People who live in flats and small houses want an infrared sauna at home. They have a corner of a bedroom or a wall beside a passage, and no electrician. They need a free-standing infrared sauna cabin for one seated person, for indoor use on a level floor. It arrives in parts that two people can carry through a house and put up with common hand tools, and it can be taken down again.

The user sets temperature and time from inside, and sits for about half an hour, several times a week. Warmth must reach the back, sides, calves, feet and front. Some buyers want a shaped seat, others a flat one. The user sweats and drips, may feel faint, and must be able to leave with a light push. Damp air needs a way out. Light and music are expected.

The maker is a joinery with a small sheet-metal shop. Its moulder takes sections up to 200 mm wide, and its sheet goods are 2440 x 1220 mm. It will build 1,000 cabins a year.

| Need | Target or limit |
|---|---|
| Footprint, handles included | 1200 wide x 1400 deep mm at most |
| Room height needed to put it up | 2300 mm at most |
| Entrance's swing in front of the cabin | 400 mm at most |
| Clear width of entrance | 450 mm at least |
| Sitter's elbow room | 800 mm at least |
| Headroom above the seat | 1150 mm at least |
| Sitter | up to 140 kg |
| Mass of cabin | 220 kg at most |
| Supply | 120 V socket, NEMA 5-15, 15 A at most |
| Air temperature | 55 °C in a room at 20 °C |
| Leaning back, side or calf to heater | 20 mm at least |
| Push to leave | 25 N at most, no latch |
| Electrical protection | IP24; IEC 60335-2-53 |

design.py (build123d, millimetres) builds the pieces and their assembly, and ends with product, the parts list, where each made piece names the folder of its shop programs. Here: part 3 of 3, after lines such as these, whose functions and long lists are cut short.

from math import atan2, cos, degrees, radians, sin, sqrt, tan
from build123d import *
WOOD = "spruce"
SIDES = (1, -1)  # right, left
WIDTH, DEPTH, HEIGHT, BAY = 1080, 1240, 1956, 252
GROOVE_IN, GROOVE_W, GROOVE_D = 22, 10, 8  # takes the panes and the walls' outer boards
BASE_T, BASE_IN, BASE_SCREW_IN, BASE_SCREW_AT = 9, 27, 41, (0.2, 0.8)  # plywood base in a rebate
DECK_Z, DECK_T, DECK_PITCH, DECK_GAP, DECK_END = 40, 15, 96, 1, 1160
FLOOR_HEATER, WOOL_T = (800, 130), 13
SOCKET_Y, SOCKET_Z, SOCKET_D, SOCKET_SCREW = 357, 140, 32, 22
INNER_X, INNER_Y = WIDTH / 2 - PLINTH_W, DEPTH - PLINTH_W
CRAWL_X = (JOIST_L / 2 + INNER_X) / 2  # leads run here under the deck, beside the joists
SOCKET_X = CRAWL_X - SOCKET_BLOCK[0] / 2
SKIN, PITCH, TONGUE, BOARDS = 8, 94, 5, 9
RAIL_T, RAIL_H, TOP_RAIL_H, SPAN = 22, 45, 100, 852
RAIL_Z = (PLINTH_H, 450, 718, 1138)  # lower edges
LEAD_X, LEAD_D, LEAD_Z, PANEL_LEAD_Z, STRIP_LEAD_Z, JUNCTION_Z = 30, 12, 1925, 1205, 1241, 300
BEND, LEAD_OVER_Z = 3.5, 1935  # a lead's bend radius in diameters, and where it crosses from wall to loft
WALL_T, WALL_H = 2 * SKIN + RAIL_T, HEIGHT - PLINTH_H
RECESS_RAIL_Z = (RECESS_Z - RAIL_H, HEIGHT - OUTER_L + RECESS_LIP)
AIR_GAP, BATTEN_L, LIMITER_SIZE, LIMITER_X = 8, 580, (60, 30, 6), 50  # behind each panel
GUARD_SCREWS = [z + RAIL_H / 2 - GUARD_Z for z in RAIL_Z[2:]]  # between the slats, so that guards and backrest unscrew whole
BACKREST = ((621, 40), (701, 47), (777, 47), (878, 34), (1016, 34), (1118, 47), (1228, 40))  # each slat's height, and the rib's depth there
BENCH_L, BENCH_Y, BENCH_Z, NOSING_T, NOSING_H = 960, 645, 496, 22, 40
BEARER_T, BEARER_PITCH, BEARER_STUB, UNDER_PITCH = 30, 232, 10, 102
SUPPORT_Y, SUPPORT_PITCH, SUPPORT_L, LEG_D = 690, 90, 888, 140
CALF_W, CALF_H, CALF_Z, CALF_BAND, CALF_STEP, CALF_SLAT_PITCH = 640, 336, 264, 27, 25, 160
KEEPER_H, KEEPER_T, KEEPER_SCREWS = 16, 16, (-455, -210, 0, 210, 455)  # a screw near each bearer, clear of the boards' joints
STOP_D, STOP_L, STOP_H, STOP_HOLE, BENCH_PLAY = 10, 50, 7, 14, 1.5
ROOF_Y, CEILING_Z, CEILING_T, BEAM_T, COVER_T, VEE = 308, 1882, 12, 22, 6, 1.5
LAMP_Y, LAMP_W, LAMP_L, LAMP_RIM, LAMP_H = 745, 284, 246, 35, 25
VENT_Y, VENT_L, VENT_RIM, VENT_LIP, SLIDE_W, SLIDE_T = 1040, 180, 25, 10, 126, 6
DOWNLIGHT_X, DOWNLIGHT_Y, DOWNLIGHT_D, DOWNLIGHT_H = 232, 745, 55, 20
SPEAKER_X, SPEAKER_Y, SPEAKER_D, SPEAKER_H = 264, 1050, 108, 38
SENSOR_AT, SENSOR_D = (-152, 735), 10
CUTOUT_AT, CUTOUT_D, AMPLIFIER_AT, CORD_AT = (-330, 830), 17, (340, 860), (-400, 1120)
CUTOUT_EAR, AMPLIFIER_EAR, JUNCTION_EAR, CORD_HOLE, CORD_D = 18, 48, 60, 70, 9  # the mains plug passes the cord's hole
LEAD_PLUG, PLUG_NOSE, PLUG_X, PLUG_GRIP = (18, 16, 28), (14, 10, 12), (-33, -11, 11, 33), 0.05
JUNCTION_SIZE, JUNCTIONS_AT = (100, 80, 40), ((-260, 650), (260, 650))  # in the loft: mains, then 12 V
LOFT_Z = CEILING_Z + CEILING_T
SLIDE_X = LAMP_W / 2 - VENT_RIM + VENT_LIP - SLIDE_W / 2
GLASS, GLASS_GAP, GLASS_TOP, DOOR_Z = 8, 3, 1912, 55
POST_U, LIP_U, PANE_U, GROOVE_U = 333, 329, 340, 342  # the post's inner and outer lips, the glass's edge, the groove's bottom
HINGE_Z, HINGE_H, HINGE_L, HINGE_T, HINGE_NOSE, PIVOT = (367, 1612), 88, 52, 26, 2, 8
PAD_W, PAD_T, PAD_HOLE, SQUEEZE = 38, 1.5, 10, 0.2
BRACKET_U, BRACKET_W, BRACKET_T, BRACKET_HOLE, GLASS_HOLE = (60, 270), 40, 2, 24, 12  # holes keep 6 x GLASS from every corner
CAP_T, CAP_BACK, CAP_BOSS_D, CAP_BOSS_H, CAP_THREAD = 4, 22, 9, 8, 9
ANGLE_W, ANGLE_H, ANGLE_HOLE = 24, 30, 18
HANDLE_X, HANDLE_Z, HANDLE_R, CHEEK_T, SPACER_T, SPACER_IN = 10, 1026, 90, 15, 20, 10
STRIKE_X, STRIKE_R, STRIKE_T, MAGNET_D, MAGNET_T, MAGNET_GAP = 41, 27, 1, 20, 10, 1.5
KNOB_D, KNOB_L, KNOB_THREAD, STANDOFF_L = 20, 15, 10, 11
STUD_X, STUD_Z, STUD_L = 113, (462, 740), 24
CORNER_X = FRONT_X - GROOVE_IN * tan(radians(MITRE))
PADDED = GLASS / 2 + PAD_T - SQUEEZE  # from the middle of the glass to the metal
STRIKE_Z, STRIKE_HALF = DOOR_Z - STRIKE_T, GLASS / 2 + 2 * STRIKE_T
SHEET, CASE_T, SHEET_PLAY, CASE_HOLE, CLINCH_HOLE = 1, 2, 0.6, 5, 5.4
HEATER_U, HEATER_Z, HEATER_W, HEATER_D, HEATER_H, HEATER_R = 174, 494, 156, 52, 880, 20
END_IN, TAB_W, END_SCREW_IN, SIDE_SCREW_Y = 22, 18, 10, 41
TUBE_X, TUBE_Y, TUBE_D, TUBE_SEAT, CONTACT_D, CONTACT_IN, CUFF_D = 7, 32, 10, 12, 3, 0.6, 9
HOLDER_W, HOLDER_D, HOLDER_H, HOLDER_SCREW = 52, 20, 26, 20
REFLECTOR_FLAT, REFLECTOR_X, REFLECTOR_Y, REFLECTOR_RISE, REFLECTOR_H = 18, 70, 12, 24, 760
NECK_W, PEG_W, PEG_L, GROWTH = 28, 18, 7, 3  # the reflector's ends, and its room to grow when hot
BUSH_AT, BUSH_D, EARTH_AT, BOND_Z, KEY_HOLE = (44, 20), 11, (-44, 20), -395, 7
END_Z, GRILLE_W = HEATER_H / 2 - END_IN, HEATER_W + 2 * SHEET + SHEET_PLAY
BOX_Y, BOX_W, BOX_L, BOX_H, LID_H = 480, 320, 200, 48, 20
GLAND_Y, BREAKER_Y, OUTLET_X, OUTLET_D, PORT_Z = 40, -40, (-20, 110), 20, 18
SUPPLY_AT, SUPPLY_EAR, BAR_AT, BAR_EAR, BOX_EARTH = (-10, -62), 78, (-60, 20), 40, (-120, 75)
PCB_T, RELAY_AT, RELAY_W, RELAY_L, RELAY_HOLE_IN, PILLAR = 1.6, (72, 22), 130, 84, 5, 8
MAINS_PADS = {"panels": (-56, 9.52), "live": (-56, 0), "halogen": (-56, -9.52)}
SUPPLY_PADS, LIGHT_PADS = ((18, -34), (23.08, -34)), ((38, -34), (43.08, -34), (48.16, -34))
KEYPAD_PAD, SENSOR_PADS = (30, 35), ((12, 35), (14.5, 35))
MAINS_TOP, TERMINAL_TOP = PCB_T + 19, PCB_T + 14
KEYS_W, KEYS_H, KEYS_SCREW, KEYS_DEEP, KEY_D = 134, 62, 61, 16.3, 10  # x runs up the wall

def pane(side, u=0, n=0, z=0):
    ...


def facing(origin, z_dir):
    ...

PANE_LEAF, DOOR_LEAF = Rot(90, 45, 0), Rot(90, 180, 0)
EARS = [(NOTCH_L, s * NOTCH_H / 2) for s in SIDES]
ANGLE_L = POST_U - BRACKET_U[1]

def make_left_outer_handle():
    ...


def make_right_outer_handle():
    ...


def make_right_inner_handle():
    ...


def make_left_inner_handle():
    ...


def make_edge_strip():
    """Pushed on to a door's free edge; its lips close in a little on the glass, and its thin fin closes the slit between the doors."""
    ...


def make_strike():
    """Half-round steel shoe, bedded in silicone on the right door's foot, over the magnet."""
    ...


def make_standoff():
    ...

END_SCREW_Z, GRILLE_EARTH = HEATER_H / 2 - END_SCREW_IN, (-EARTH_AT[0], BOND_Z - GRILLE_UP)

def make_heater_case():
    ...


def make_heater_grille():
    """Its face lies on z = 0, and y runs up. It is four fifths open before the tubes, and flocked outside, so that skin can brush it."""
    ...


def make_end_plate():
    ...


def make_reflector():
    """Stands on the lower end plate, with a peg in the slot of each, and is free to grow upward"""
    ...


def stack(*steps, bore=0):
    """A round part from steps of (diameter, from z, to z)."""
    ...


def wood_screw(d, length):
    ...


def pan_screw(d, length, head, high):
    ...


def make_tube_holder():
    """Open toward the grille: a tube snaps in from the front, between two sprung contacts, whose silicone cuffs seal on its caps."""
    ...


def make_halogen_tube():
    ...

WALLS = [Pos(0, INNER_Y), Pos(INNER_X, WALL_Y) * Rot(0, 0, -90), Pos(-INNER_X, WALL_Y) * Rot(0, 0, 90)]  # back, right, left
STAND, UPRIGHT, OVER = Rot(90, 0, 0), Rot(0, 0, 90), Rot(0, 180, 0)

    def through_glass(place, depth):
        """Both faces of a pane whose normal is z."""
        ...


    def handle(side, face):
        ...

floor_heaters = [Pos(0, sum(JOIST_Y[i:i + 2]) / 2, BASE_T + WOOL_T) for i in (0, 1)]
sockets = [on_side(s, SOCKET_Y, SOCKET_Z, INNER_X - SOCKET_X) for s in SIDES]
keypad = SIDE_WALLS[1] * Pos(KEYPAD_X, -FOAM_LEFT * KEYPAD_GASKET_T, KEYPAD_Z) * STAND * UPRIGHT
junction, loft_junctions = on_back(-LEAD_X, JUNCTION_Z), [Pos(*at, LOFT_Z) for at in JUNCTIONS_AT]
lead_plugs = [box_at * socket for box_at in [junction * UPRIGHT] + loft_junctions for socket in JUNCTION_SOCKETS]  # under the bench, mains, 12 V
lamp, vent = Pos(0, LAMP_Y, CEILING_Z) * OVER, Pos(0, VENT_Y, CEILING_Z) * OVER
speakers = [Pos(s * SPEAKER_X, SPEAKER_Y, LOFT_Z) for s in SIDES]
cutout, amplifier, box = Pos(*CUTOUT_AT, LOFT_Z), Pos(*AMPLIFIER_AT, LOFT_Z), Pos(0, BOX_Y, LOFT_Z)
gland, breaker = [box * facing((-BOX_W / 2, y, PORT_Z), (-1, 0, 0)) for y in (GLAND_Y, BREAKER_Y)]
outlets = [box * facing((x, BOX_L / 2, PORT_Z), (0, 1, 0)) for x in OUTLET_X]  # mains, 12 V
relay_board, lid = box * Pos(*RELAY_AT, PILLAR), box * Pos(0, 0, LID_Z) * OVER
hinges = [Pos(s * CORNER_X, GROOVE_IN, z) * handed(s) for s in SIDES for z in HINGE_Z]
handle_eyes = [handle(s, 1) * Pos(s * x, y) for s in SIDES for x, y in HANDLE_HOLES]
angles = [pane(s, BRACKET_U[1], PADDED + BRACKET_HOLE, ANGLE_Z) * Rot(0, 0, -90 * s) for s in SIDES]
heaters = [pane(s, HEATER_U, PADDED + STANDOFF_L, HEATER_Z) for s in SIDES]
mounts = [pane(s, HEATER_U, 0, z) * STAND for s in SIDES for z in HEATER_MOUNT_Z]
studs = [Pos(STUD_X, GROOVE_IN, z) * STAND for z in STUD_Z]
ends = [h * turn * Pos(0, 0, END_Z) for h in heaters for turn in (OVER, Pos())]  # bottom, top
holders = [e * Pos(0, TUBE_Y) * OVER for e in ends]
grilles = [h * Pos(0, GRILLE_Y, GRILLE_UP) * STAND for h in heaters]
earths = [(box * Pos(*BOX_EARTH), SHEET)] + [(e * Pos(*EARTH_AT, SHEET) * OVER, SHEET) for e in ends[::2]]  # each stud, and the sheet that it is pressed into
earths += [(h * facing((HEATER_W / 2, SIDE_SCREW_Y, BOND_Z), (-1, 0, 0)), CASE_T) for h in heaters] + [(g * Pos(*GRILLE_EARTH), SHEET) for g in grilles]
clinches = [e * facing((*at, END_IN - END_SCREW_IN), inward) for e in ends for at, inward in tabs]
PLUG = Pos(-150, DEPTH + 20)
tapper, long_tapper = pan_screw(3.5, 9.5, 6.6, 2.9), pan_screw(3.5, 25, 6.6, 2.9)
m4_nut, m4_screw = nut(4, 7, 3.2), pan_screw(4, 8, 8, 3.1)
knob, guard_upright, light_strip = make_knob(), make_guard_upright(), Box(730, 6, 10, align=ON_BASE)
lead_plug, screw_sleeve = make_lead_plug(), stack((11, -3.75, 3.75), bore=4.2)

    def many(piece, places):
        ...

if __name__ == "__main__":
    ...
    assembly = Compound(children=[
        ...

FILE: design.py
        *many(long_tapper, [a * Pos(0, ANGLE_L - BRACKET_T, ANGLE_HOLE) * STAND for a in angles]),  # Angle screw
        handle(1, -1) * make_right_outer_handle(),  # Right outer handle-1
        handle(-1, -1) * make_left_outer_handle(),  # Left outer handle-1
        handle(1, 1) * make_right_inner_handle(),  # Right inner handle-1
        handle(-1, 1) * make_left_inner_handle(),  # Left inner handle-1
        *many(screw_sleeve, [eye * Pos(0, 0, -GLASS / 2) for eye in handle_eyes]),  # Handle sleeve
        *many(wood_screw(4, 70), [eye * Pos(0, 0, SPACER_T + CHEEK_T) for eye in handle_eyes]),  # Handle screw
        *many(make_edge_strip(), [Plane((s * GLASS_GAP, GROOVE_IN, (DOOR_Z + GLASS_TOP - 2) / 2), (0, 0, 1), (0, s, 0)).location for s in SIDES]),  # Edge strip
        Pos(STRIKE_X, GROOVE_IN, STRIKE_Z) * make_strike(),  # Strike-1
        *many(stack((GLASS_HOLE - 0.2, -PAD_T - 3.5, -PAD_T), (KNOB_D, -PAD_T, 0), bore=6.2), [p for m in mounts + studs for p in through_glass(m, PADDED)]),  # Glass bush
        *many(knob, [m * Pos(0, 0, PADDED) for m in mounts] + [p for m in studs for p in through_glass(m, PADDED)]),  # Knob
        *many(stack((6, -STUD_L, 0)), [m * Pos(0, 0, STUD_L / 2) for m in studs]),  # Door stud, thread lock
        *many(make_heater_case(), heaters),  # Heater case
        *many(make_standoff(), [m * OVER * Pos(0, 0, PADDED) for m in mounts]),  # Standoff
        *many(make_reflector(), [h * Pos(0, REFLECTOR_Y, -GROWTH / 2) for h in heaters]),  # Reflector
        *many(pan_screw(6, 30, 10.5, 3.3), [m * OVER * Pos(0, 0, PADDED + STANDOFF_L + CASE_T) for m in mounts]),  # Heater bolt, thread lock
        *many(make_end_plate(), ends),  # End plate
        *many(stack((CLINCH_HOLE, -0.9, 0), (7.9, 0, 2), bore=4), clinches),  # Clinch nut
        *many(make_tube_holder(), holders),  # Tube holder
        *many(m4_screw, [e * Pos(s * HOLDER_SCREW, TUBE_Y, SHEET) for e in ends for s in SIDES]),  # Holder screw
        *many(make_halogen_tube(), [h * Pos(s * TUBE_X, 0) for h in holders[::2] for s in SIDES]),  # Halogen tube
        *many(stack((BUSH_D + 1, -4, 0), (BUSH_D, 0, SHEET), (14, SHEET, 4), bore=6), [e * Pos(*BUSH_AT) for e in ends[::2]]),  # Strain relief
        *many(stack((BUSH_D + 1, -2, 0), (BUSH_D, 0, SHEET), (14, SHEET, 2.5)), [e * Pos(*BUSH_AT) for e in ends[1::2]]),  # Blind grommet
        *many(stack((16, -14, 0), (4, 0, 7)), [e * Pos(*EARTH_AT) for e in ends[1::2]]),  # Heater cut-out
        *many(m4_nut, [e * Pos(*EARTH_AT, SHEET) for e in ends[1::2]]),  # Cut-out nut
        *many(stack((20 + PLUG_GRIP, -12, 3), (28, 3, 13)), sockets),  # Heater plug
        *many(make_heater_grille(), grilles),  # Heater grille
        *many(m4_screw, [h * Pos(0, 0, s * END_SCREW_Z) * STAND for h in heaters for s in SIDES]),  # Case screw
        *many(m4_screw, [h * facing((x * GRILLE_W / 2, SIDE_SCREW_Y, s * END_SCREW_Z), (x, 0, 0)) for h in heaters for x in SIDES for s in SIDES]),  # Grille screw
    ])

    def ids(name, *numbers):
        return [f"{name}-{n}" for n in numbers]

    def lot(name, count, which=0):
        """The names of one batch of so many copies."""
        return ids(name, *range(which * count + 1, (which + 1) * count + 1))

    def joined(how, these, those):
        return [[a, b, how] for a in these for b in those]

    def paired(how, these, those):
        return [[a, b, how] for a, b in zip(these, those)]

    def point(place, *at):
        return tuple((place * Pos(*at)).position)

    def way(place, axis=(0, 0, 1)):
        return [round(v, 4) for v in (place * Pos(axis)).position - place.position]

    def put(copies, source=(0, 0, 1), travel=80):
        return {"put": copies, "from": list(source), "travel": travel}

    def group(name, first, *steps):
        return {"group": name, "steps": [{"put": first}, *steps]}

    def boarded(name, boards, source):
        """Boards that are pushed together one by one, and then laid as one."""
        order.append(group(name, boards[:1], *[put([b], source, 20) for b in boards[1:]]))
        return ["@" + name]

    def clinched(piece, first, count):
        """Presses a run of clinch nuts into a piece."""
        numbers = range(first, first + count)
        joins.extend(joined("press", ids("Clinch nut", *numbers), [piece]))
        return [put(ids("Clinch nut", n), way(clinches[n - 1]), 10) for n in numbers]

    UP, DOWN, FORE, AFT, RIGHT, LEFT = (0, 0, 1), (0, 0, -1), (0, -1, 0), (0, 1, 0), (1, 0, 0), (-1, 0, 0)
    CAP_SCREW, HINGE_SCREW, HEATER_BOLT, DOOR_STUD = (f"{name}, thread lock" for name in ("Cap screw", "Hinge screw", "Heater bolt", "Door stud"))  # they clamp on rubber
    joins, order = [], []  # glued boards, slats and blocks are pinned too; the pins are left off

    # Floor
    deck_boards = ["Middle deck board-1"] + lot("Deck board", 3) + lot("Corner deck board", 2) + lot("Bay deck board", 2) + lot("Edge deck board", 2)
    joists = lot("Joist", 4) + lot("Bay joist", 2) + ["Front joist-1"]
    joins += joined("glue", lot("Floor insulation", 2), ["Floor base-1"]) + paired("glue", lot("Floor insulation", 2), lot("Floor heater", 2))
    joins += joined("glue", deck_boards, joists[:4]) + joined("glue", deck_boards[:6], joists[6:]) + paired("glue", deck_boards[6:], 2 * joists[4:6])
    joins += paired("glue", lot("Skirting", 2) + lot("Socket block", 2) + lot("Toe block", 2) + ["Door magnet-1"], 2 * lot("Edge deck board", 2) + lot("Bay deck board", 2) + ["Sill-1"])
    decking = boarded("decking", deck_boards[::-2] + deck_boards[::2], RIGHT)
    order += [group("deck", decking, put(joists, DOWN)),
              group("floor", ["Floor base-1"], put(["Sill-1", "Right rail-1", "Left rail-1"]), put(lot("Bay rail", 2) + ["Back rail-1"]), put(lot("Base screw", 12), DOWN),
                    put(lot("Floor insulation", 2)), put(lot("Floor heater", 2)), put(["@deck"]), put(lot("Joist screw", 8), DOWN),
                    put(lot("Skirting", 2) + lot("Toe block", 2) + ["Door magnet-1"]), put(lot("Socket block", 2)), put(["Receptacle-1"], LEFT), put(["Receptacle-2"], RIGHT),
                    put(lot("Receptacle screw", 2), LEFT), put(lot("Receptacle screw", 2, 1), RIGHT)),
              {"put": ["@floor"]}]

    # Walls: back, right, left
    for w, name in enumerate(("back wall", "right wall", "left wall")):
        k, along, inward, outward = w - 1, way(WALLS[w], RIGHT), way(WALLS[w], FORE), way(WALLS[w], AFT)
        posts = [ids("Stile", 2, 1), ["Right back post-1", "Right front post-1"], ["Left front post-1", "Left back post-1"]][w]
        rails, top = lot("Wall rail", 4, w) + ([] if w else ["Wall rail-17"]), [f"Top rail-{w + 1}"]
        recess = lot("Wall rail", 2, 6 + k) if w else []
        plain = lot("Inner board", 8, w) if w < 2 else ["Inner board-17", "Keypad backing-1"] + lot("Inner board", 23)[17:]
        lining = plain[:4] + [f"Lead board-{w + 1}"] + plain[4:]
        cladding = lot("Outer board", 2 * BOARDS, k) if w else lot("Back board", BOARDS)
        joins += joined("glue", posts, rails + top + recess) + joined("glue", lining, [rails[0], rails[3]] + top)
        steps = [put(rails + top + recess, along), *[put([f"Recess board-{w}"], along)][:w], put(posts[1:], along), put(boarded(f"{name} lining", lining, along), inward)]
        steps += [put(boarded(f"{name} skin {i}", cladding[i:i + BOARDS], way(WALLS[w], LEFT)), outward) for i in range(0, len(cladding), BOARDS)]
        if w:
            slats, posts_up = lot("Guard slat", 3, k) + lot("Guard rail", 2, k), lot("Guard upright", 3, k)
            joins += joined("glue", cladding[:BOARDS], [rails[0], recess[0]]) + joined("glue", cladding[BOARDS:], [recess[1]] + top)
            joins += paired("glue", [f"Recess board-{w}", f"Light strip-{w + 3}"], recess)
            joins += [[f"Bench stop-{w}", f"Side ledge-{w}", "glue"], [f"Glazing channel-{w}", posts[w % 2], "glue"]]
            steps += [{"put": [f"Light strip-{w + 3}"], "path": [[0, 0, -20], [40 * v for v in outward]]}, put([f"Glazing channel-{w}"], way(pane(SIDES[k]), (-SIDES[k], 0, 0))),
                      put(lot("Wall hook", 2, 2 + k) + ids("Side cornice", w) + ids("Side ledge", w) + ids("Guide", w), inward), put([f"Bench stop-{w}"]),
                      put(lot("Hook screw", 4, 2 + k) + lot("Cornice screw", 3, w) + lot("Side ledge screw", 2, k) + lot("Guide screw", 2, k), inward)]
            panel, screws = f"Side heater-{w}", lot("Guard screw", 6, k)
        else:
            slats, posts_up = lot("Backrest slat", len(BACKREST)), lot("Backrest rib", 3)
            joins += joined("glue", cladding, [rails[0], rails[3]] + top)
            steps += [put(lot("Wall hook", 2), RIGHT), put(lot("Hook screw", 4), RIGHT), put(lot("Wall hook", 2, 1), LEFT), put(lot("Hook screw", 4, 1), LEFT),
                      put(["Back cornice-1", "Back ledge-1", "Junction box-1", "Bench keeper-1"], inward),
                      put(lot("Cornice screw", 3) + lot("Ledge screw", 3) + lot("Keeper screw", len(KEEPER_SCREWS)) + lot("Junction screw", 2), inward)]
            panel, screws = "Back heater-1", lot("Rib screw", 6)
        joins += joined("glue", slats + [f"Light strip-{w + 1}"], posts_up)
        order += [group(f"{name} guard", posts_up, put(slats, inward), put([f"Light strip-{w + 1}"]))]
        covers = lot("Screw cover", 6, w) + lot("Screw cover", 3, 6 + w)  # no hot screw head is left bare
        joins += paired("glue", covers, [post for post in posts_up for _ in GUARD_SCREWS] + 3 * [f"Side cornice-{w}" if w else "Back cornice-1"])
        steps += [put(copies, inward) for copies in (lot("Panel batten", 3, w), [panel], [f"@{name} guard"], screws, covers)]
        if w == 2:
            joins += joined("glue", ["Sound mesh-1", "Keypad gasket-1"], ["Keypad case-1"])
            order += [group("keypad", ["Keypad case-1"], put(["Keypad board-1"], outward), put(lot("Keypad board screw", 4) + ["Keypad gasket-1"], outward),
                            *[put(copies, inward) for copies in (["Sound mesh-1"], ["Keypad overlay-1"], ["Keypad bezel-1"], lot("Bezel screw", 6))])]
            steps += [put(["@keypad"], inward), put(lot("Keypad screw", 2), inward)]
        order += [group(name, posts[:1], *steps), {"put": ["@" + name], "path": [[0, 0, 60], [150 * v for v in outward]]}]
        joins += [[rails[0], ("Back rail-1", "Right rail-1", "Left rail-1")[w], "rests"]]

    # Bench
    panelling, legs, bearers = lot("Support board", 2) + ["Support lead board-1"] + lot("Support board", 2, 1), lot("Leg", 3), lot("Bearer", 5)
    joins += joined("glue", panelling, legs) + joined("glue", lot("Calf slat", 3) + lot("Calf stile", 2), lot("Calf rail", 2))
    joins += paired("glue", ids("Panel batten", 10, 11), ids("Support board", 2, 3)) + joined("rests", panelling[:1], deck_boards[:6])
    seat_slats, flat_boards = lot("Seat slat", 9) + ["Stop slat-1"], ["Bench board-1", "Stop board-1"] + ids("Bench board", 2, 3, 4)
    joins += joined("glue", seat_slats + flat_boards + ["Nosing-1"], bearers) + joined("rests", flat_boards[2:3], lot("Side ledge", 2))
    face, underside = boarded("support face", panelling, UP), boarded("bench underside", flat_boards, AFT)
    order += [group("calf frame", lot("Calf rail", 2), put(lot("Calf stile", 2), FORE), put(lot("Calf slat", 3), FORE)),
              group("support", legs, *[put(copies, FORE) for copies in (face, ids("Panel batten", 10, 11), ["Calf heater-1"], ["@calf frame"])], put(lot("Calf screw", 4), AFT)),
              {"put": ["@support"], "path": [[0, 0, 470], [0, -900, 0]]}, {"put": lot("Lead plug", 4), "path": [[-20, 0, 0], [0, -200, 0], [0, 0, 400], [0, -1200, 0]]},
              group("bench", bearers, put(["Nosing-1"], FORE), put(seat_slats), put(underside, DOWN)),
              {"put": ["@bench"], "path": [[0, -25, 0], [0, 0, 2 * STOP_H], [0, -1200, 0]],  # slid on to the keeper with its front raised, then let down over the stops
               "turn": {"at": [0, BENCH_Y + NOSING_T + 5 * UNDER_PITCH, BENCH_Z], "axis": RIGHT, "angle": -1.5}}]

    # Roof
    beams = lot("Cross beam", 2) + lot("Side beam", 2)
    joins += joined("glue", ["Ceiling-1"], beams + lot("Duct wall", 4) + lot("Vent rail", 2) + lot("Vent stile", 2)) + [["Fascia-1", "Cross beam-1", "glue"]]
    joins += [["Hatch cleat-1", "Roof cover-1", "glue"]]
    joins += joined("snap", ["Ceiling-1"], lot("Downlight", 2) + lot("Speaker", 2)) + [["Temperature sensor-1", "Ceiling-1", "rests"]]
    joins += joined("press", ["Power box-1"], lot("Lid post", 4) + lot("Board pillar", 4) + lot("Box stud", 4) + ["Earth stud-1"])
    joins += joined("glue", ["Power box-1"], lot("Corner seal", 4)) + [["Lid gasket-1", "Box lid-1", "glue"]]
    joins += joined("rests", ["Ceiling-1"], lot("Side cornice", 2) + ["Back cornice-1"])

    joins += paired("press", lot("Lead plug", 8) + lot("Low-volt plug", 4) + lot("Heater plug", 2), sorted(4 * lot("Junction box", 3)) + lot("Receptacle", 2))  # pushed in by hand
    order += [group("inlet", ["Cord gland-1"], put(["Gland seal-1"], RIGHT))] + [group(f"outlet {n}", ids("Outlet gland", n), put(ids("Outlet seal", n), FORE)) for n in (1, 2)]
    order += [group("power box", ["Power box-1"], put(lot("Lid post", 2), LEFT, 10), put(lot("Lid post", 2, 1), RIGHT, 10), put(lot("Board pillar", 4) + lot("Box stud", 4) + ["Earth stud-1"], DOWN),
                    {"put": lot("Corner seal", 4), "in_place": "poured"}, put(["@inlet"], LEFT), put(["Gland nut-1", "Circuit breaker-1"], RIGHT, 20), put(["Breaker boot-1"], LEFT),
                    put(["@outlet 1", "@outlet 2"], AFT), put(lot("Outlet nut", 2), FORE, 20),
                    put(["Power supply-1", "Neutral terminal block-1", "Relay board-1", "Earth washer-1"]), put(lot("Box nut", 4) + lot("Board screw", 4) + ["Earth nut-1"])),
              group("lid", ["Box lid-1"], put(["Lid gasket-1"], DOWN)),
              group("roof", ["Ceiling-1"], put(lot("Side beam", 2) + lot("Duct wall", 2)), put(lot("Cross beam", 2) + lot("Duct wall", 2, 1)),
                    put(lot("Beam screw", 2), FORE), put(lot("Beam screw", 2, 1), AFT), put(["Fascia-1"], FORE),
                    put(["Colour lamp-1", "Vent slide-1"] + lot("Downlight", 2) + lot("Speaker", 2), DOWN),
                    put(lot("Lamp rail", 2) + lot("Vent rail", 2), DOWN), put(lot("Lamp stile", 2) + lot("Vent stile", 2), DOWN),
                    put(lot("Lamp screw", 8) + ["Temperature sensor-1", "Thermal cut-out-1", "Amplifier-1", "@power box"] + ids("Junction box", 2, 3)),
                    put(lot("Unit screw", 8) + lot("Box screw", 4)), put(["@lid"]), put(lot("Lid screw", 2), RIGHT), put(lot("Lid screw", 2, 1), LEFT)),
              group("cover", ["Roof cover-1"], put(["Hatch cleat-1"], DOWN)),
              put(["@roof"], UP, 150), put(lot("Lead plug", 4, 1) + lot("Low-volt plug", 4), AFT, 20), put(["@cover"]), put(lot("Roof link", 6) + ["Cord grommet-1", "Roof hatch-1"]),
              put(lot("Link screw", 12) + lot("Cover screw", 4)), put(["Mains plug-1"], AFT)]

    # Glass front, right then left
    bodies = {"cabin": []}

    def opened(*names):
        return {"aside": {copy: [0, -800, 0] for name in names for copy in bodies[name]}}

    for k, (s, name) in enumerate(zip(SIDES, ("right", "left"))):
        door, pane_in, pane_out = f"{name.title()} door-1", way(pane(s), AFT), way(pane(s), FORE)
        fixed, swinging = lot("Fixed leaf", 2, k), lot("Door leaf", 2, k)
        gaskets = [lot("Hinge gasket", 2, i + k) for i in (0, 2, 4, 6)]  # outer on pane and door, then inner
        bolts = [lot(HINGE_SCREW, 4, i + k) for i in (0, 2)]
        clamps = [lot(f"{part} clamp plate", 2, k) for part in ("Fixed", "Door")]
        fittings = [f"{name.title()} outer handle-1", f"{name.title()} inner handle-1", f"Edge strip-{k + 1}"] + lot("Handle screw", 2, k)
        sleeves = lot("Handle sleeve", 2, k)
        extras = ["Strike-1"] + lot(DOOR_STUD, 2) + ids("Knob", 5, 6, 7, 8) + ids("Glass bush", 9, 10, 11, 12) if s > 0 else []
        bodies[f"{name} door"] = [door] + swinging + gaskets[1] + gaskets[3] + bolts[1] + clamps[1] + fittings + sleeves + extras
        joins += [[f"Edge strip-{k + 1}", door, "clamp"]]
        steps = [put(gaskets[0], pane_in), put(gaskets[1], AFT), put([f"Pane-{k + 1}"], pane_in), put([door], AFT),
                 put(gaskets[2], pane_in), put(gaskets[3], AFT), put(clamps[0], pane_in), put(clamps[1], AFT), put(bolts[0], pane_in), put(bolts[1], AFT),
                 put(fittings[2:3], (-s, 0, 0)), put(fittings[:1], FORE), put(sleeves, AFT), put(fittings[1:2], AFT), put(fittings[3:], AFT), put(lot("Cap sleeve", 2, k), pane_in),
                 put(lot("Pad", 4, k)[::2] + lot("Glass bush", 4, k)[::2], pane_out), put(lot("Pad", 4, k)[1::2] + lot("Glass bush", 4, k)[1::2], pane_in),
                 put(lot("Cap", 2, k), pane_out), put(lot("Glass bracket", 2, k), pane_in), put(lot(CAP_SCREW, 2, k), pane_in), put(lot("Pad", 4, 2 + k)[1::2])]
        if extras:
            joins += [["Strike-1", door, "glue"]]
            steps += [put(["Strike-1"], DOWN), put(ids("Glass bush", 9, 11), FORE), put(ids("Glass bush", 10, 12), AFT), put(lot(DOOR_STUD, 2), AFT),
                      put(ids("Knob", 5, 7), FORE), put(ids("Knob", 6, 8), AFT)]
        carried = [[0, 0, GROOVE_D + 2], way(pane(s), (s * (LIP_U - PANE_U - 2), 0, 0)), [300 * v for v in pane_out]]
        order += [group(f"{name} front", fixed + swinging, *steps), {"put": [f"@{name} front"], "path": carried, **(opened("right door") if k else {})}]

    # Roof glass
    order += [put(["Roof glass-1"], FORE, 350), put(ids("Cap sleeve", 5, 6) + lot("Bolt sleeve", 2)), put(ids("Pad", 9, 11, 13, 15)), put(ids("Cap", 5, 6) + lot("Wall angle", 2))]
    for k, (s, name) in enumerate(zip(SIDES, ("right door", "left door"))):
        order += [{"put": [f"{CAP_SCREW}-{k + 5}", f"Angle bolt-{k + 1}"], "path": [[0, 0, -100], [-s * CORNER_X, 0, 0], [0, -400, 0]], **opened(name)},
                  put([f"Angle nut-{k + 1}"]), put([f"Angle screw-{k + 1}"], way(pane(s), (-s, 0, 0)))]
    bodies["vent"] = ["Vent slide-1"]

    # Front heaters
    def earthed(name, piece, n):
        """Presses the n-th earth stud into a piece, and fits its washer and nut."""
        stud = earths[n - 1][0]
        joins.append([f"Earth stud-{n}", piece, "press"])
        return [name, [piece], put([f"Earth stud-{n}"], way(stud, DOWN), 20), put([f"Earth washer-{n}"], way(stud), 20), put([f"Earth nut-{n}"], way(stud), 20)]

    for k, (s, name) in enumerate(zip(SIDES, ("right heater", "left heater"))):
        face, back, x = way(pane(s), AFT), way(pane(s), FORE), way(pane(s), RIGHT)
        plates, blocks = lot("End plate", 2, k), lot("Tube holder", 2, k)
        joins += [[f"Reflector-{k + 1}", plates[0], "rests"]] + joined("snap", lot("Halogen tube", 2, k), blocks)
        order += [group(*earthed(f"{name} foot", plates[0], k + 2), *clinched(plates[0], 6 * k + 1, 3), put([f"Strain relief-{k + 1}"], DOWN),
                        put(blocks[:1]), put(lot("Holder screw", 2, 2 * k), DOWN)),
                  group(f"{name} head", plates[1:], *clinched(plates[1], 6 * k + 4, 3), put(blocks[1:] + [f"Heater cut-out-{k + 1}"], DOWN),
                        put(lot("Holder screw", 2, 2 * k + 1) + [f"Cut-out nut-{k + 1}", f"Blind grommet-{k + 1}"])),
                  group(*earthed(f"{name} guard", f"Heater grille-{k + 1}", k + 6)),
                  group(*earthed(name, f"Heater case-{k + 1}", k + 4), put(lot(HEATER_BOLT, 2, k), face), put(lot("Standoff", 2, k), back), put([f"@{name} foot"], DOWN),
                        put([f"Reflector-{k + 1}"], UP, HEATER_H), put([f"@{name} head"]), put(lot("Case screw", 2, k), back), put(lot("Halogen tube", 2, k), face), put([f"@{name} guard"], face),
                        put(lot("Grille screw", 2, 2 * k), x), put(lot("Grille screw", 2, 2 * k + 1), [-v for v in x])),
                  {"put": [f"@{name}"], "path": [[25 * v for v in face], [0, 0, 20], [-s * 350, 0, 0], [0, -400, 0]], **opened("right door", "left door")}, put(lot("Knob", 2, k), back)]
        order += [{"put": [f"Heater plug-{k + 1}"], "path": [[-s * SOCKET_X, 0, 0], [0, -700, 0]], **opened("right door", "left door")}]

    # Wiring
    def lead(colour, *points, d=2.5):
        """A wire in straight runs, with an arc of BEND diameters at each turn."""
        points = [Vector(p) for p in points]
        runs = [(b - a).normalized() for a, b in zip(points, points[1:])]
        through = [(points[0], runs[0])]
        for corner, before, after in zip(points[1:], runs, runs[1:]):
            turn = before.get_angle(after)
            reach, steps = BEND * d * tan(radians(turn / 2)), int(turn / 40) + 1
            if turn > 1:
                arc = TangentArc(corner - before * reach, corner + after * reach, tangent=before)
                through += [(arc @ (i / steps), arc % (i / steps)) for i in range(steps + 1)]
        return {"d": d, "finish": f"{colour} rubber", "through": [["cabin", list(p), list(along)] for p, along in through + [(points[-1], runs[-1])]]}

    def cores(sources, route, end):
        """One wire from each (colour, terminal), along a shared route to neighbouring terminals."""
        return [lead(colour, *start, *route, Vector(end) + Vector(3 * i - 1.5, 0, 0)) for i, (colour, start) in enumerate(sources)]

    def riser(place, x, y, z, top=BOX_H - 2):
        """From a terminal in the power box straight up, clear of what stands there."""
        foot = point(place, x, y, z)
        return [foot, (foot[0], foot[1], LOFT_Z + top)]

    def down_wall(w, z, x=LEAD_X):
        """Through the notches of roof beam and top rail, and down inside the wall."""
        return [point(WALLS[w], x, y, level) for y, level in ((-50, LEAD_OVER_Z), (WALL_T / 2, LEAD_OVER_Z), (WALL_T / 2, z))]

    mains_out, low_out = [[point(p, 0, 0, z) for z in (-18, 50)] for p in outlets]
    pad = {name: riser(relay_board, *at, MAINS_TOP) for name, at in MAINS_PADS.items()}
    neutral, earth = riser(box, *BAR_AT, SHEET + 16), riser(box, *BOX_EARTH, 10)
    supply = [riser(box, SUPPLY_AT[0] + x, SUPPLY_AT[1], SHEET + 30) for x in (-62, -54, 54, 62)]  # live, neutral, plus, minus
    stripped = [point(gland, 0, 0, z) for z in (-14, -26)]  # where the cord's sheath ends, and where its cores part
    breaker_in, breaker_out = [[point(breaker, 0, y, -SHEET - z) for z in (34, 54)] for y in (-4, 4)]
    cutout_tabs = [[point(cutout, x, y, 20) for y in (-11, -40)] for x in (-4, 4)]

    def port(junction, x):
        """Out of the front of a loft junction box."""
        return [point(junction, x, -JUNCTION_SIZE[1] / 2 - out, LEAD_Z - LOFT_Z) for out in (0, 25)]

    mains_box, light_box = loft_junctions
    tails = [[point(plug, 0, 0, LEAD_PLUG[2] + out) for out in (0, 60)] for plug in lead_plugs]
    lights = [(colour, port(light_box, x)) for colour, x in (("red", -30), ("black", -20))]
    lamp_pads = [riser(relay_board, *at, TERMINAL_TOP) for at in LIGHT_PADS]  # plus, the white lights' return, the colour lamp's
    loop_z = HEIGHT + (BEND + 0.5) * CORD_D
    cord = [point(PLUG, -75, 0, 13), (CORD_AT[0], DEPTH + 20, 13), (CORD_AT[0], DEPTH, loop_z), (*CORD_AT, loop_z), (*CORD_AT, LOFT_Z + PORT_Z),
            point(gland, 0, 0, -CORD_AT[0] - BOX_W / 2), stripped[0]]
    cables = [lead("black", *cord, d=CORD_D), *[lead(colour, *stripped, *end[::-1]) for colour, end in (("black", breaker_in), ("white", neutral), ("green", earth))],
              lead("black", *breaker_out, pad["live"][1], *mains_out, *cutout_tabs[0][::-1]), lead("black", *cutout_tabs[1], *mains_out[::-1], *pad["live"][::-1]),
              lead("black", *breaker_out, (*breaker_out[1][:2], supply[0][1][2]), *supply[0][::-1]), lead("white", *neutral, *supply[1][::-1])]
    cables += [lead(colour, *out, *riser(relay_board, *at, TERMINAL_TOP)[::-1]) for colour, out, at in zip(("red", "black"), supply[2:], SUPPLY_PADS)]
    cables += cores(zip(("red", "black"), supply[2:]), low_out + [point(amplifier, 0, -15, 35)], point(amplifier, 0, -15, 22))
    cables += cores([("grey", riser(relay_board, *at, PCB_T, 28)) for at in SENSOR_PADS], low_out + [(*SENSOR_AT, LEAD_Z)], (*SENSOR_AT, LOFT_Z + 3))
    sheath_end, detour = point(outlets[1], 0, 0, -10), [point(light_box, x, y, LEAD_Z - LOFT_Z) for x, y in ((-85, -20), (-85, -80), (-40, -80))]
    cables += [lead("grey", *riser(relay_board, *KEYPAD_PAD, PCB_T, 28), low_out[0], sheath_end),  # seven cores, out of their sheath inside the box
               lead("grey", sheath_end, low_out[1], *detour, port(light_box, -40)[0], d=5),
               lead("grey", *tails[8], *down_wall(2, HEIGHT - 150, -LEAD_X), point(keypad, 0, 0, -WALL_T / 2), point(keypad, 0, 0, KEYS_DEEP - PCB_T), d=5)]
    for speaker in speakers:
        cables += cores([(colour, [point(amplifier, x, 15, z) for z in (22, 48)]) for colour, x in (("red", -5), ("black", 5))], [point(speaker, 0, y, 48) for y in (-120, 0)],
                        point(speaker, 0, 0, SPEAKER_H))
    for box_at, route, sources in ((mains_box, mains_out, [("black", pad["panels"]), ("red", pad["halogen"]), ("white", neutral), ("green", earth)]),
                                   (light_box, low_out, zip(("red", "black"), lamp_pads))):
        cables += cores(sources, route + port(box_at, 0)[1:], port(box_at, 0)[0])
    cables += [lead("green", *port(mains_box, -40), point(mains_box, -90, -65, LEAD_Z - LOFT_Z), *[point(cutout, -CUTOUT_EAR - 4, 0, z) for z in (LEAD_Z - LOFT_Z, 2)])]
    for s in SIDES:
        cables += cores(lights, [*[point(light_box, -70, y, LEAD_Z - LOFT_Z) for y in (-65, 60)], (s * DOWNLIGHT_X, DOWNLIGHT_Y, LEAD_Z + 6)], (s * DOWNLIGHT_X, DOWNLIGHT_Y, CEILING_Z + DOWNLIGHT_H))
    cables += cores(zip(("red", "blue"), lamp_pads[::2]), low_out + [(PITCH / 2, LAMP_Y, LEAD_Z)], (PITCH / 2, LAMP_Y, CEILING_Z))

    # Each panel is wired at the factory; its sheathed leads end in plugs, for the boxes in the loft and under the bench
    past_duct = [[(x, INNER_Y - 50, LEAD_Z)] for x in (-100, 170)]
    for w, wall in enumerate(WALLS):
        mains_way, light_way = [[], []] if w else past_duct
        cables += [lead("black", *tails[(5, 7, 4)[w]], *mains_way, *down_wall(w, PANEL_LEAD_Z), point(wall, LEAD_X, LIMITER_SIZE[2] - AIR_GAP - 1, PANEL_LEAD_Z), d=6)]  # live and neutral
        fork = down_wall(w, STRIP_LEAD_Z + 40)
        cables += [lead("grey", *tails[(10, 11, 9)[w]], *light_way, *fork, d=4)]
        pair = [(colour, fork[-1:]) for colour in ("red", "black")]
        cables += cores(pair, [point(wall, LEAD_X, WALL_T / 2, STRIP_LEAD_Z)], point(wall, LEAD_X, -12, STRIP_LEAD_Z))
        cables += cores(pair, [point(wall, LEAD_X, WALL_T / 2, RECESS_RAIL_Z[1] + 10)], point(wall, LEAD_X, WALL_T / 2 + 2, RECESS_RAIL_Z[1])) if w else []
    swing = [point(junction, 0, up, -SKIN - RAIL_T + 4) for up in (100, 0)]  # along the outer boards, for room to turn
    cables += [lead("black", *tails[6], (-LEAD_X, VENT_Y, LEAD_Z), *down_wall(0, RAIL_Z[1] - 10, -LEAD_X), *swing, point(junction, 0, 0, 3), d=8)]  # both lives, neutral and earth
    CRAWL_Y, CRAWL_Z = (DECK_END + INNER_Y) / 2, BASE_T + 8
    calf_hole = Vector(CALF_SLAT_PITCH / 2, SUPPORT_Y + LIMITER_SIZE[2] - AIR_GAP, DECK_Z + 2.5 * SUPPORT_PITCH)
    crawls = [[(-2 * PITCH, CRAWL_Y, CRAWL_Z), (s * CRAWL_X, CRAWL_Y, CRAWL_Z)] for s in SIDES]
    floor_leads = [[(CRAWL_X, p.position.Y, CRAWL_Z), point(p, FLOOR_HEATER[0] / 2)] for p in floor_heaters]  # live, neutral and the screen's earth
    cables += [lead("black", *tails[3], Vector(tails[3][1]) - Vector(0, 150, 0), calf_hole + Vector(0, 200, 0), calf_hole, d=6),
               lead("black", *tails[2], *crawls[0], *floor_leads[1], d=6), lead("black", *floor_leads[1][::-1], *floor_leads[0], d=6)]
    for k, (s, socket, end, head) in enumerate(zip(SIDES, sockets, ends[::2], ends[1::2])):
        cables += [lead("black", *tails[k], *crawls[k], (s * CRAWL_X, SOCKET_Y, CRAWL_Z), point(socket, 0, -SOCKET_D / 2, SOCKET_X - CRAWL_X), d=6)]  # live, neutral and earth
        inside, bonds = [point(end, *BUSH_AT, z) for z in (-12, -24)], [point(p, 0, 0, 10) for p, _ in earths[k + 1::2]]
        limit_in, limit_out = [[point(head, EARTH_AT[0] + x, EARTH_AT[1], z) for z in (-14, -24)] for x in (-4, 4)]
        cables += [lead("black", *[point(socket, 0, up, 8) for up in (-14, DECK_Z + 4 - SOCKET_Z)], point(end, *BUSH_AT, HEATER_Z - END_Z - DECK_Z - 4), inside[0], d=6)]
        cables += [lead("black", *inside, point(end, 40, 7, -60), point(head, -40, 7, -60), *limit_in[::-1]),  # silicone wire, behind the reflector; its joints are sealed crimps
                   lead("black", *limit_out, point(head, -HOLDER_W / 2, TUBE_Y, -24)), lead("white", *inside, point(end, HOLDER_W / 2, TUBE_Y, -24))]
        cables += [lead("green", *inside, point(end, 30, 7, -24), point(end, -30, 7, -24), bonds[0])] + [lead("green", bonds[0], bond) for bond in bonds[1:]]

    def made(names, material=WOOD, finish="beech", **more):
        return {n: {"folder": n.lower().replace(" ", "_"), "material": material, "finish": finish, **more} for n in names.split(", ")}

    def bought(names, what, finish=None, material=None, grams=None, **more):
        known = {"finish": finish, "material": material, "grams": grams}
        return {n: {"bought": what, **{key: v for key, v in known.items() if v}, **more} for n in names.split(", ")}

    def thread(d, pitch, start, end, male=False):
        return {"male": male, "d": d, "pitch": pitch, "from": list(start), "to": list(end)}

    STEEL, HINGE = "stainless steel 304", "glass-to-glass hinge 135 degrees, self-centring, for 8 mm glass"
    PANEL = "carbon panel heater 120 V {} W, sealed to IPX4, cloth-faced and foil-backed, with thermostat and thermal fuse"
    leaf_threads = {inward: [thread(6, 1, *[point(place, x, y, inward * z) for z in (GLASS / 2, GLASS / 2 - 11)]) for x, y in EARS] for place, inward in ((PANE_LEAF, -1), (DOOR_LEAF, 1))}
    product = {
        "name": "Infrared sauna cabin",
        "yearly": 1000,
        "pieces": {
            **made("Sill, Bay rail, Right rail, Back rail, Left rail, Joist, Front joist, Bay joist, Middle deck board, Deck board, Corner deck board, Bay deck board, Edge deck board, Skirting, Toe block, Socket block"),
            **made("Right front post, Left front post, Right back post, Left back post, Stile"),
            **made("Wall rail, Top rail, Recess board, Inner board, Lead board, Keypad backing, Back board, Outer board"),
            **made("Back cornice, Side cornice, Back ledge, Side ledge, Guide, Panel batten, Guard upright, Guard slat, Guard rail, Backrest rib, Backrest slat, Keypad case"),

            **made("Support board, Support lead board, Leg, Calf rail, Calf stile, Calf slat, Bearer, Nosing, Seat slat, Stop slat, Bench board, Stop board, Bench keeper"),
            **made("Cross beam, Side beam, Duct wall, Hatch cleat, Fascia, Lamp rail, Lamp stile, Vent rail, Vent stile"),
            **made("Right outer handle, Left outer handle, Right inner handle, Left inner handle"),
            **made("Floor base, Ceiling, Roof cover, Roof hatch, Vent slide, Keypad bezel", "plywood"),
            **made("Wall hook", "structural steel S355", "zinc steel"),
            **made("Roof link", "steel DC01", "zinc steel"),
            **made("Power box, Box lid", "galvanised steel DX51D", "zinc steel"),
            **made("Glass bracket, Wall angle, Heater case, End plate", STEEL, "stainless steel"),
            **made("Heater grille", "steel DC01", "black flock"),
            **made("Strike", "steel DC01", "black paint"),
            **made("Reflector", "aluminium 1050-H14", "aluminium"),
            **made("Cap", "zinc", "chrome", threads=[thread(4, 0.7, (0, 0, -CAP_BOSS_H), (0, 0, CAP_THREAD - CAP_BOSS_H))]),
            **made("Knob, Standoff", "stainless steel 303", "stainless steel"),
            **made("Pad", "silicone", "clear"),
            **made("Edge strip", "PC", "clear", flexible=True),
            **made("Keypad overlay", "silicone", "clear"),
            **made("Lid gasket, Keypad gasket", "foam", "grey foam"),
            **made("Relay board, Keypad board", "FR4", "green plastic"),
            **bought("Pane, Right door, Left door, Roof glass", "toughened glass 8 mm, cut, drilled and polished", "clear", "glass"),
            **bought("Fixed leaf", HINGE, "chrome", "brass", threads=leaf_threads[-1]),
            **bought("Door leaf", HINGE, "chrome", "brass", threads=leaf_threads[1]),
            **bought("Fixed clamp plate, Door clamp plate", "clamp plate, sold with the glass hinge", "chrome", "brass"),
            **bought("Hinge gasket", "gasket, sold with the glass hinge", "black rubber", "rubber EPDM"),
            **bought("Glass bush", "top-hat bush for a 12 mm hole in glass", "clear", "silicone"),
            **bought("Glazing channel", "U-channel gasket for 8 mm glass", "white rubber", "rubber EPDM"),
            **bought("Cap sleeve", "nylon spacer 11 x 9.2 x 7.5", "white plastic", "PA6"),
            **bought("Screw cover", "self-adhesive veneer screw cover 14 mm", "beech", "beech"),
            **bought("Bench stop", f"beech dowel {STOP_D} x {STOP_L}", "beech", "beech"),
            **bought("Back heater", PANEL.format(255), "black fabric", "phenolic laminate"),
            **bought("Side heater", PANEL.format(245), "black fabric", "phenolic laminate"),
            **bought("Calf heater", PANEL.format(90), "black fabric", "phenolic laminate"),
            **bought("Floor heater", "carbon panel heater 120 V 25 W, sealed to IPX7, with an earthed screen", "black plastic", "phenolic laminate"),
            **bought("Floor insulation", "mineral wool board 13 mm", "grey paint", grams=150),
            **bought("Handle sleeve, Bolt sleeve", "nylon spacer 11 x 4.2 x 7.5", "white plastic", "PA6"),
            **bought("Halogen tube", "quartz halogen heating tube 120 V 120 W, R7s", "clear", "glass", 50),  # ordered to length; its caps are left off
            **bought("Tube holder", "ceramic twin R7s lamp holder, IPX4, with sprung contacts in silicone cuffs and potted leads", "white", "ceramic", 50, threads=[thread(4, 0.7, (s * HOLDER_SCREW, 0, 0), (s * HOLDER_SCREW, 0, 10)) for s in SIDES]),
            **bought("Light strip", "LED strip lamp 12 V 4 W, warm white, IP65", "#ffd870 plastic", "PC", 40),
            **bought("Colour lamp", "LED colour lamp panel 12 V 10 W, IP44; a short break in its supply steps to the next of 12 colours", "#ffe9a0 plastic", "PC", 350),
            **bought("Downlight", "clip-in LED downlight 12 V 3 W, IP44", "white plastic", "PC", 50),
            **bought("Speaker", "clip-in ceiling loudspeaker with grille, 4 ohm 10 W, IP44", "#3a2618 plastic", "PC", 340),
            **bought("Amplifier", "wireless audio amplifier 12 V 2 x 5 W, potted, IP65", "black plastic", "PC", 90),
            **bought("Temperature sensor", "NTC thermistor probe 10k, potted, with collar", "white plastic", "PC", 5),
            **bought("Thermal cut-out", "thermal cut-out 85 C, 250 V 16 A, manual reset, with a sealed terminal hood, IP44", "aluminium", "ceramic", 20),
            **bought("Heater cut-out", "thermal cut-out 140 C, 250 V 10 A, potted, on an M4 stud; resets when its supply is off", "aluminium", "ceramic", 8, threads=[thread(4, 0.7, (0, 0, 0), (0, 0, 7), True)]),
            **bought("Power supply", "enclosed power supply 120 V to 12 V 60 W, short-circuit protected", "aluminium", "aluminium", 280),
            **bought("Circuit breaker", "hydraulic-magnetic circuit breaker 15 A, push to reset", "black plastic", "bakelite", 20, threads=[thread(10, 0.75, (0, 0, 0), (0, 0, 10), True)]),
            **bought("Neutral terminal block", "covered terminal block, 8 ways, 20 A", "black plastic", "PA6 V0", 40),
            **bought("Junction box", "junction box with terminal blocks and four keyed sockets, 20 A, IP44", "grey plastic", "PC V0", 150),
            **bought("Lead plug", "keyed mains plug with an earth pole, 16 A, IP44", "black plastic", "PA6 V0", 15),
            **bought("Low-volt plug", "keyed 12 V plug, 7 poles, IP44; it fits no mains socket", "white plastic", "PA6 V0", 15),
            **bought("Receptacle", "three-pole panel receptacle 120 V 15 A, earthed, sealed to IP67 with its plug", "black plastic", "PC V0", 30),
            **bought("Heater plug", "three-pole angle plug 15 A, for the panel receptacle", "black plastic", "PC V0", 20),
            **bought("Mains plug", "NEMA 5-15P plug with a built-in 6 mA ground-fault interrupter, on a cord of 3 x 14 AWG", "black plastic", "PVC", 150),
            **bought("Outlet gland", "cable gland M20 x 1.5, IP68, with a multi-hole seal", "black plastic", "PA6 V0", threads=[thread(OUTLET_D, 1.5, (0, 0, 0), (0, 0, -9), True)]),
            **bought("Gland seal", "sealing washer for an M16 gland", "black rubber", "rubber EPDM"),
            **bought("Outlet seal", "sealing washer for an M20 gland", "black rubber", "rubber EPDM"),
            **bought("Outlet nut", "lock nut M20 x 1.5", "black plastic", "PA6 V0", threads=[thread(OUTLET_D, 1.5, (0, 0, 0), (0, 0, 6))]),
            **bought("Breaker boot", "sealing boot for a push button, IP67, with a moulded-in nut M10 x 0.75", "black rubber", "silicone", threads=[thread(10, 0.75, (0, 0, 0), (0, 0, 5))]),
            **bought("Corner seal", "bead of neutral-cure silicone sealant", "grey rubber", "silicone"),
            **bought("Sound mesh", "self-adhesive, water-repellent acoustic mesh 10 mm, IPX4", "black fabric", "PET"),
            **bought("Cord grommet", "split grommet for a 70 mm hole", "black rubber", "rubber EPDM"),
            **bought("Earth washer", "toothed lock washer M4", "zinc steel", "spring steel"),
            **bought("Strain relief", "strain relief grommet for a 6 mm cord", "black rubber", "silicone"),
            **bought("Blind grommet", "blind grommet for an 11 mm hole", "black rubber", "silicone"),
            **bought("Gland nut", "lock nut M16 x 1.5", "black plastic", "PA6", threads=[thread(16, 1.5, (0, 0, 0), (0, 0, 5))]),
            # Hardened to 38 HRC or more, as made for stainless sheet: plain steel ones would flatten in the heaters' 304
            **bought("Clinch nut", "CLINCH M4", "stainless steel", "stainless steel 420"),
            **bought("Earth stud", "STUD M4x10", "stainless steel", "stainless steel 420"),
            **{n: {"bought": size} for size, names in {
                "WOOD 3x16": "Receptacle screw, Cover screw, Bezel screw", "WOOD 3x20": "Hook screw, Joist screw", "WOOD 4x30": "Base screw, Lamp screw", "WOOD 4x40": "Keypad screw, Keeper screw",
                "WOOD 4x45": "Cornice screw, Ledge screw, Guard screw", "WOOD 4x60": "Guide screw, Side ledge screw, Beam screw", "WOOD 4x70": "Handle screw", "WOOD 4x80": "Rib screw",
                "TAPPING 2.9x8": "Keypad board screw", "TAPPING 3.5x9.5": "Junction screw, Unit screw, Box screw",
                "TAPPING 3.5x25": "Link screw, Angle screw, Calf screw", "ISO7045 M3x6": "Board screw", "ISO7045 M4x8": "Holder screw, Lid screw, Case screw, Grille screw",
                "ISO7380 M4x20": "Angle bolt", "ISO4032 M4": "Box nut, Earth nut, Cut-out nut", "ISO10511 M4": "Angle nut", "STANDOFF M3x8": "Board pillar", "STANDOFF M4x4": "Lid post", "STUD M4x10": "Box stud",
                "GLAND M16": "Cord gland", "MAGNET 20x10": "Door magnet"}.items() for n in names.split(", ")},
            CAP_SCREW: {"bought": "ISO7380 M4x12"}, HINGE_SCREW: {"bought": "ISO10642 M6x16"}, HEATER_BOLT: {"bought": "ISO7380 M6x30"}, DOOR_STUD: {"bought": f"ROD M6x{STUD_L}"},
        },
        "bodies": bodies,
        "joins": joins,
        "joints": [*[{"name": name, "type": "hinge", "on": "cabin", "moves": name, "at": point(hinges[2 * k], PIVOT, PIVOT), "axis": [0, 0, s], "range": [0, 90],
                      "holds_by": [f"Fixed leaf-{2 * k + 1}", f"Door leaf-{2 * k + 1}"]} for k, (s, name) in enumerate(zip(SIDES, ("right door", "left door")))],
                   {"name": "vent", "type": "slide", "on": "cabin", "moves": "vent", "at": point(vent, 0, 0, SLIDE_T / 2), "axis": [1, 0, 0], "range": [0, 2 * SLIDE_X]}],
        "stops": [{"joint": name, "at": at, "between": [f"Fixed {part}-{n}", f"Door {part}-{n}"]} for name, n in (("right door", 1), ("left door", 3)) for at, part in ((0, "clamp plate"), (90, "leaf"))]
        + [{"joint": "vent", "at": at, "between": ["Vent slide-1", f"Vent stile-{n}"]} for n, at in ((1, 0), (2, 2 * SLIDE_X))],
        "cables": cables,  # their clips are left off
        "order": order,  # each panel is wired before it is closed, which no step says
        "beside": ["Mains plug-1"],
        "carries": [{"on": seat_slats[1:7] + ["Stop slat-1"], "newtons": 1560}],
        "show": [{"light": True, "seconds": 1}, {"move": {"right door": 85, "left door": 85}, "seconds": 2}, {"move": {"vent": 2 * SLIDE_X}, "seconds": 1},
                 {"move": {"right door": 0, "left door": 0}, "seconds": 2}],
        # IPX4 against splashes, and IP2X by the grilles' 10 mm slots
        "spec": {"size": [1092, 1219, HEIGHT], "grams": 193000, "volts": 120, "watts": 1440, "ip": 24, "celsius": [5, 65],
                 "hot": {**dict.fromkeys(lot("Halogen tube", 4), 280), **dict.fromkeys(["Back heater-1", "Calf heater-1"] + lot("Side heater", 2), 100),
                         **dict.fromkeys(lot("Floor heater", 2), 75)}},
    }
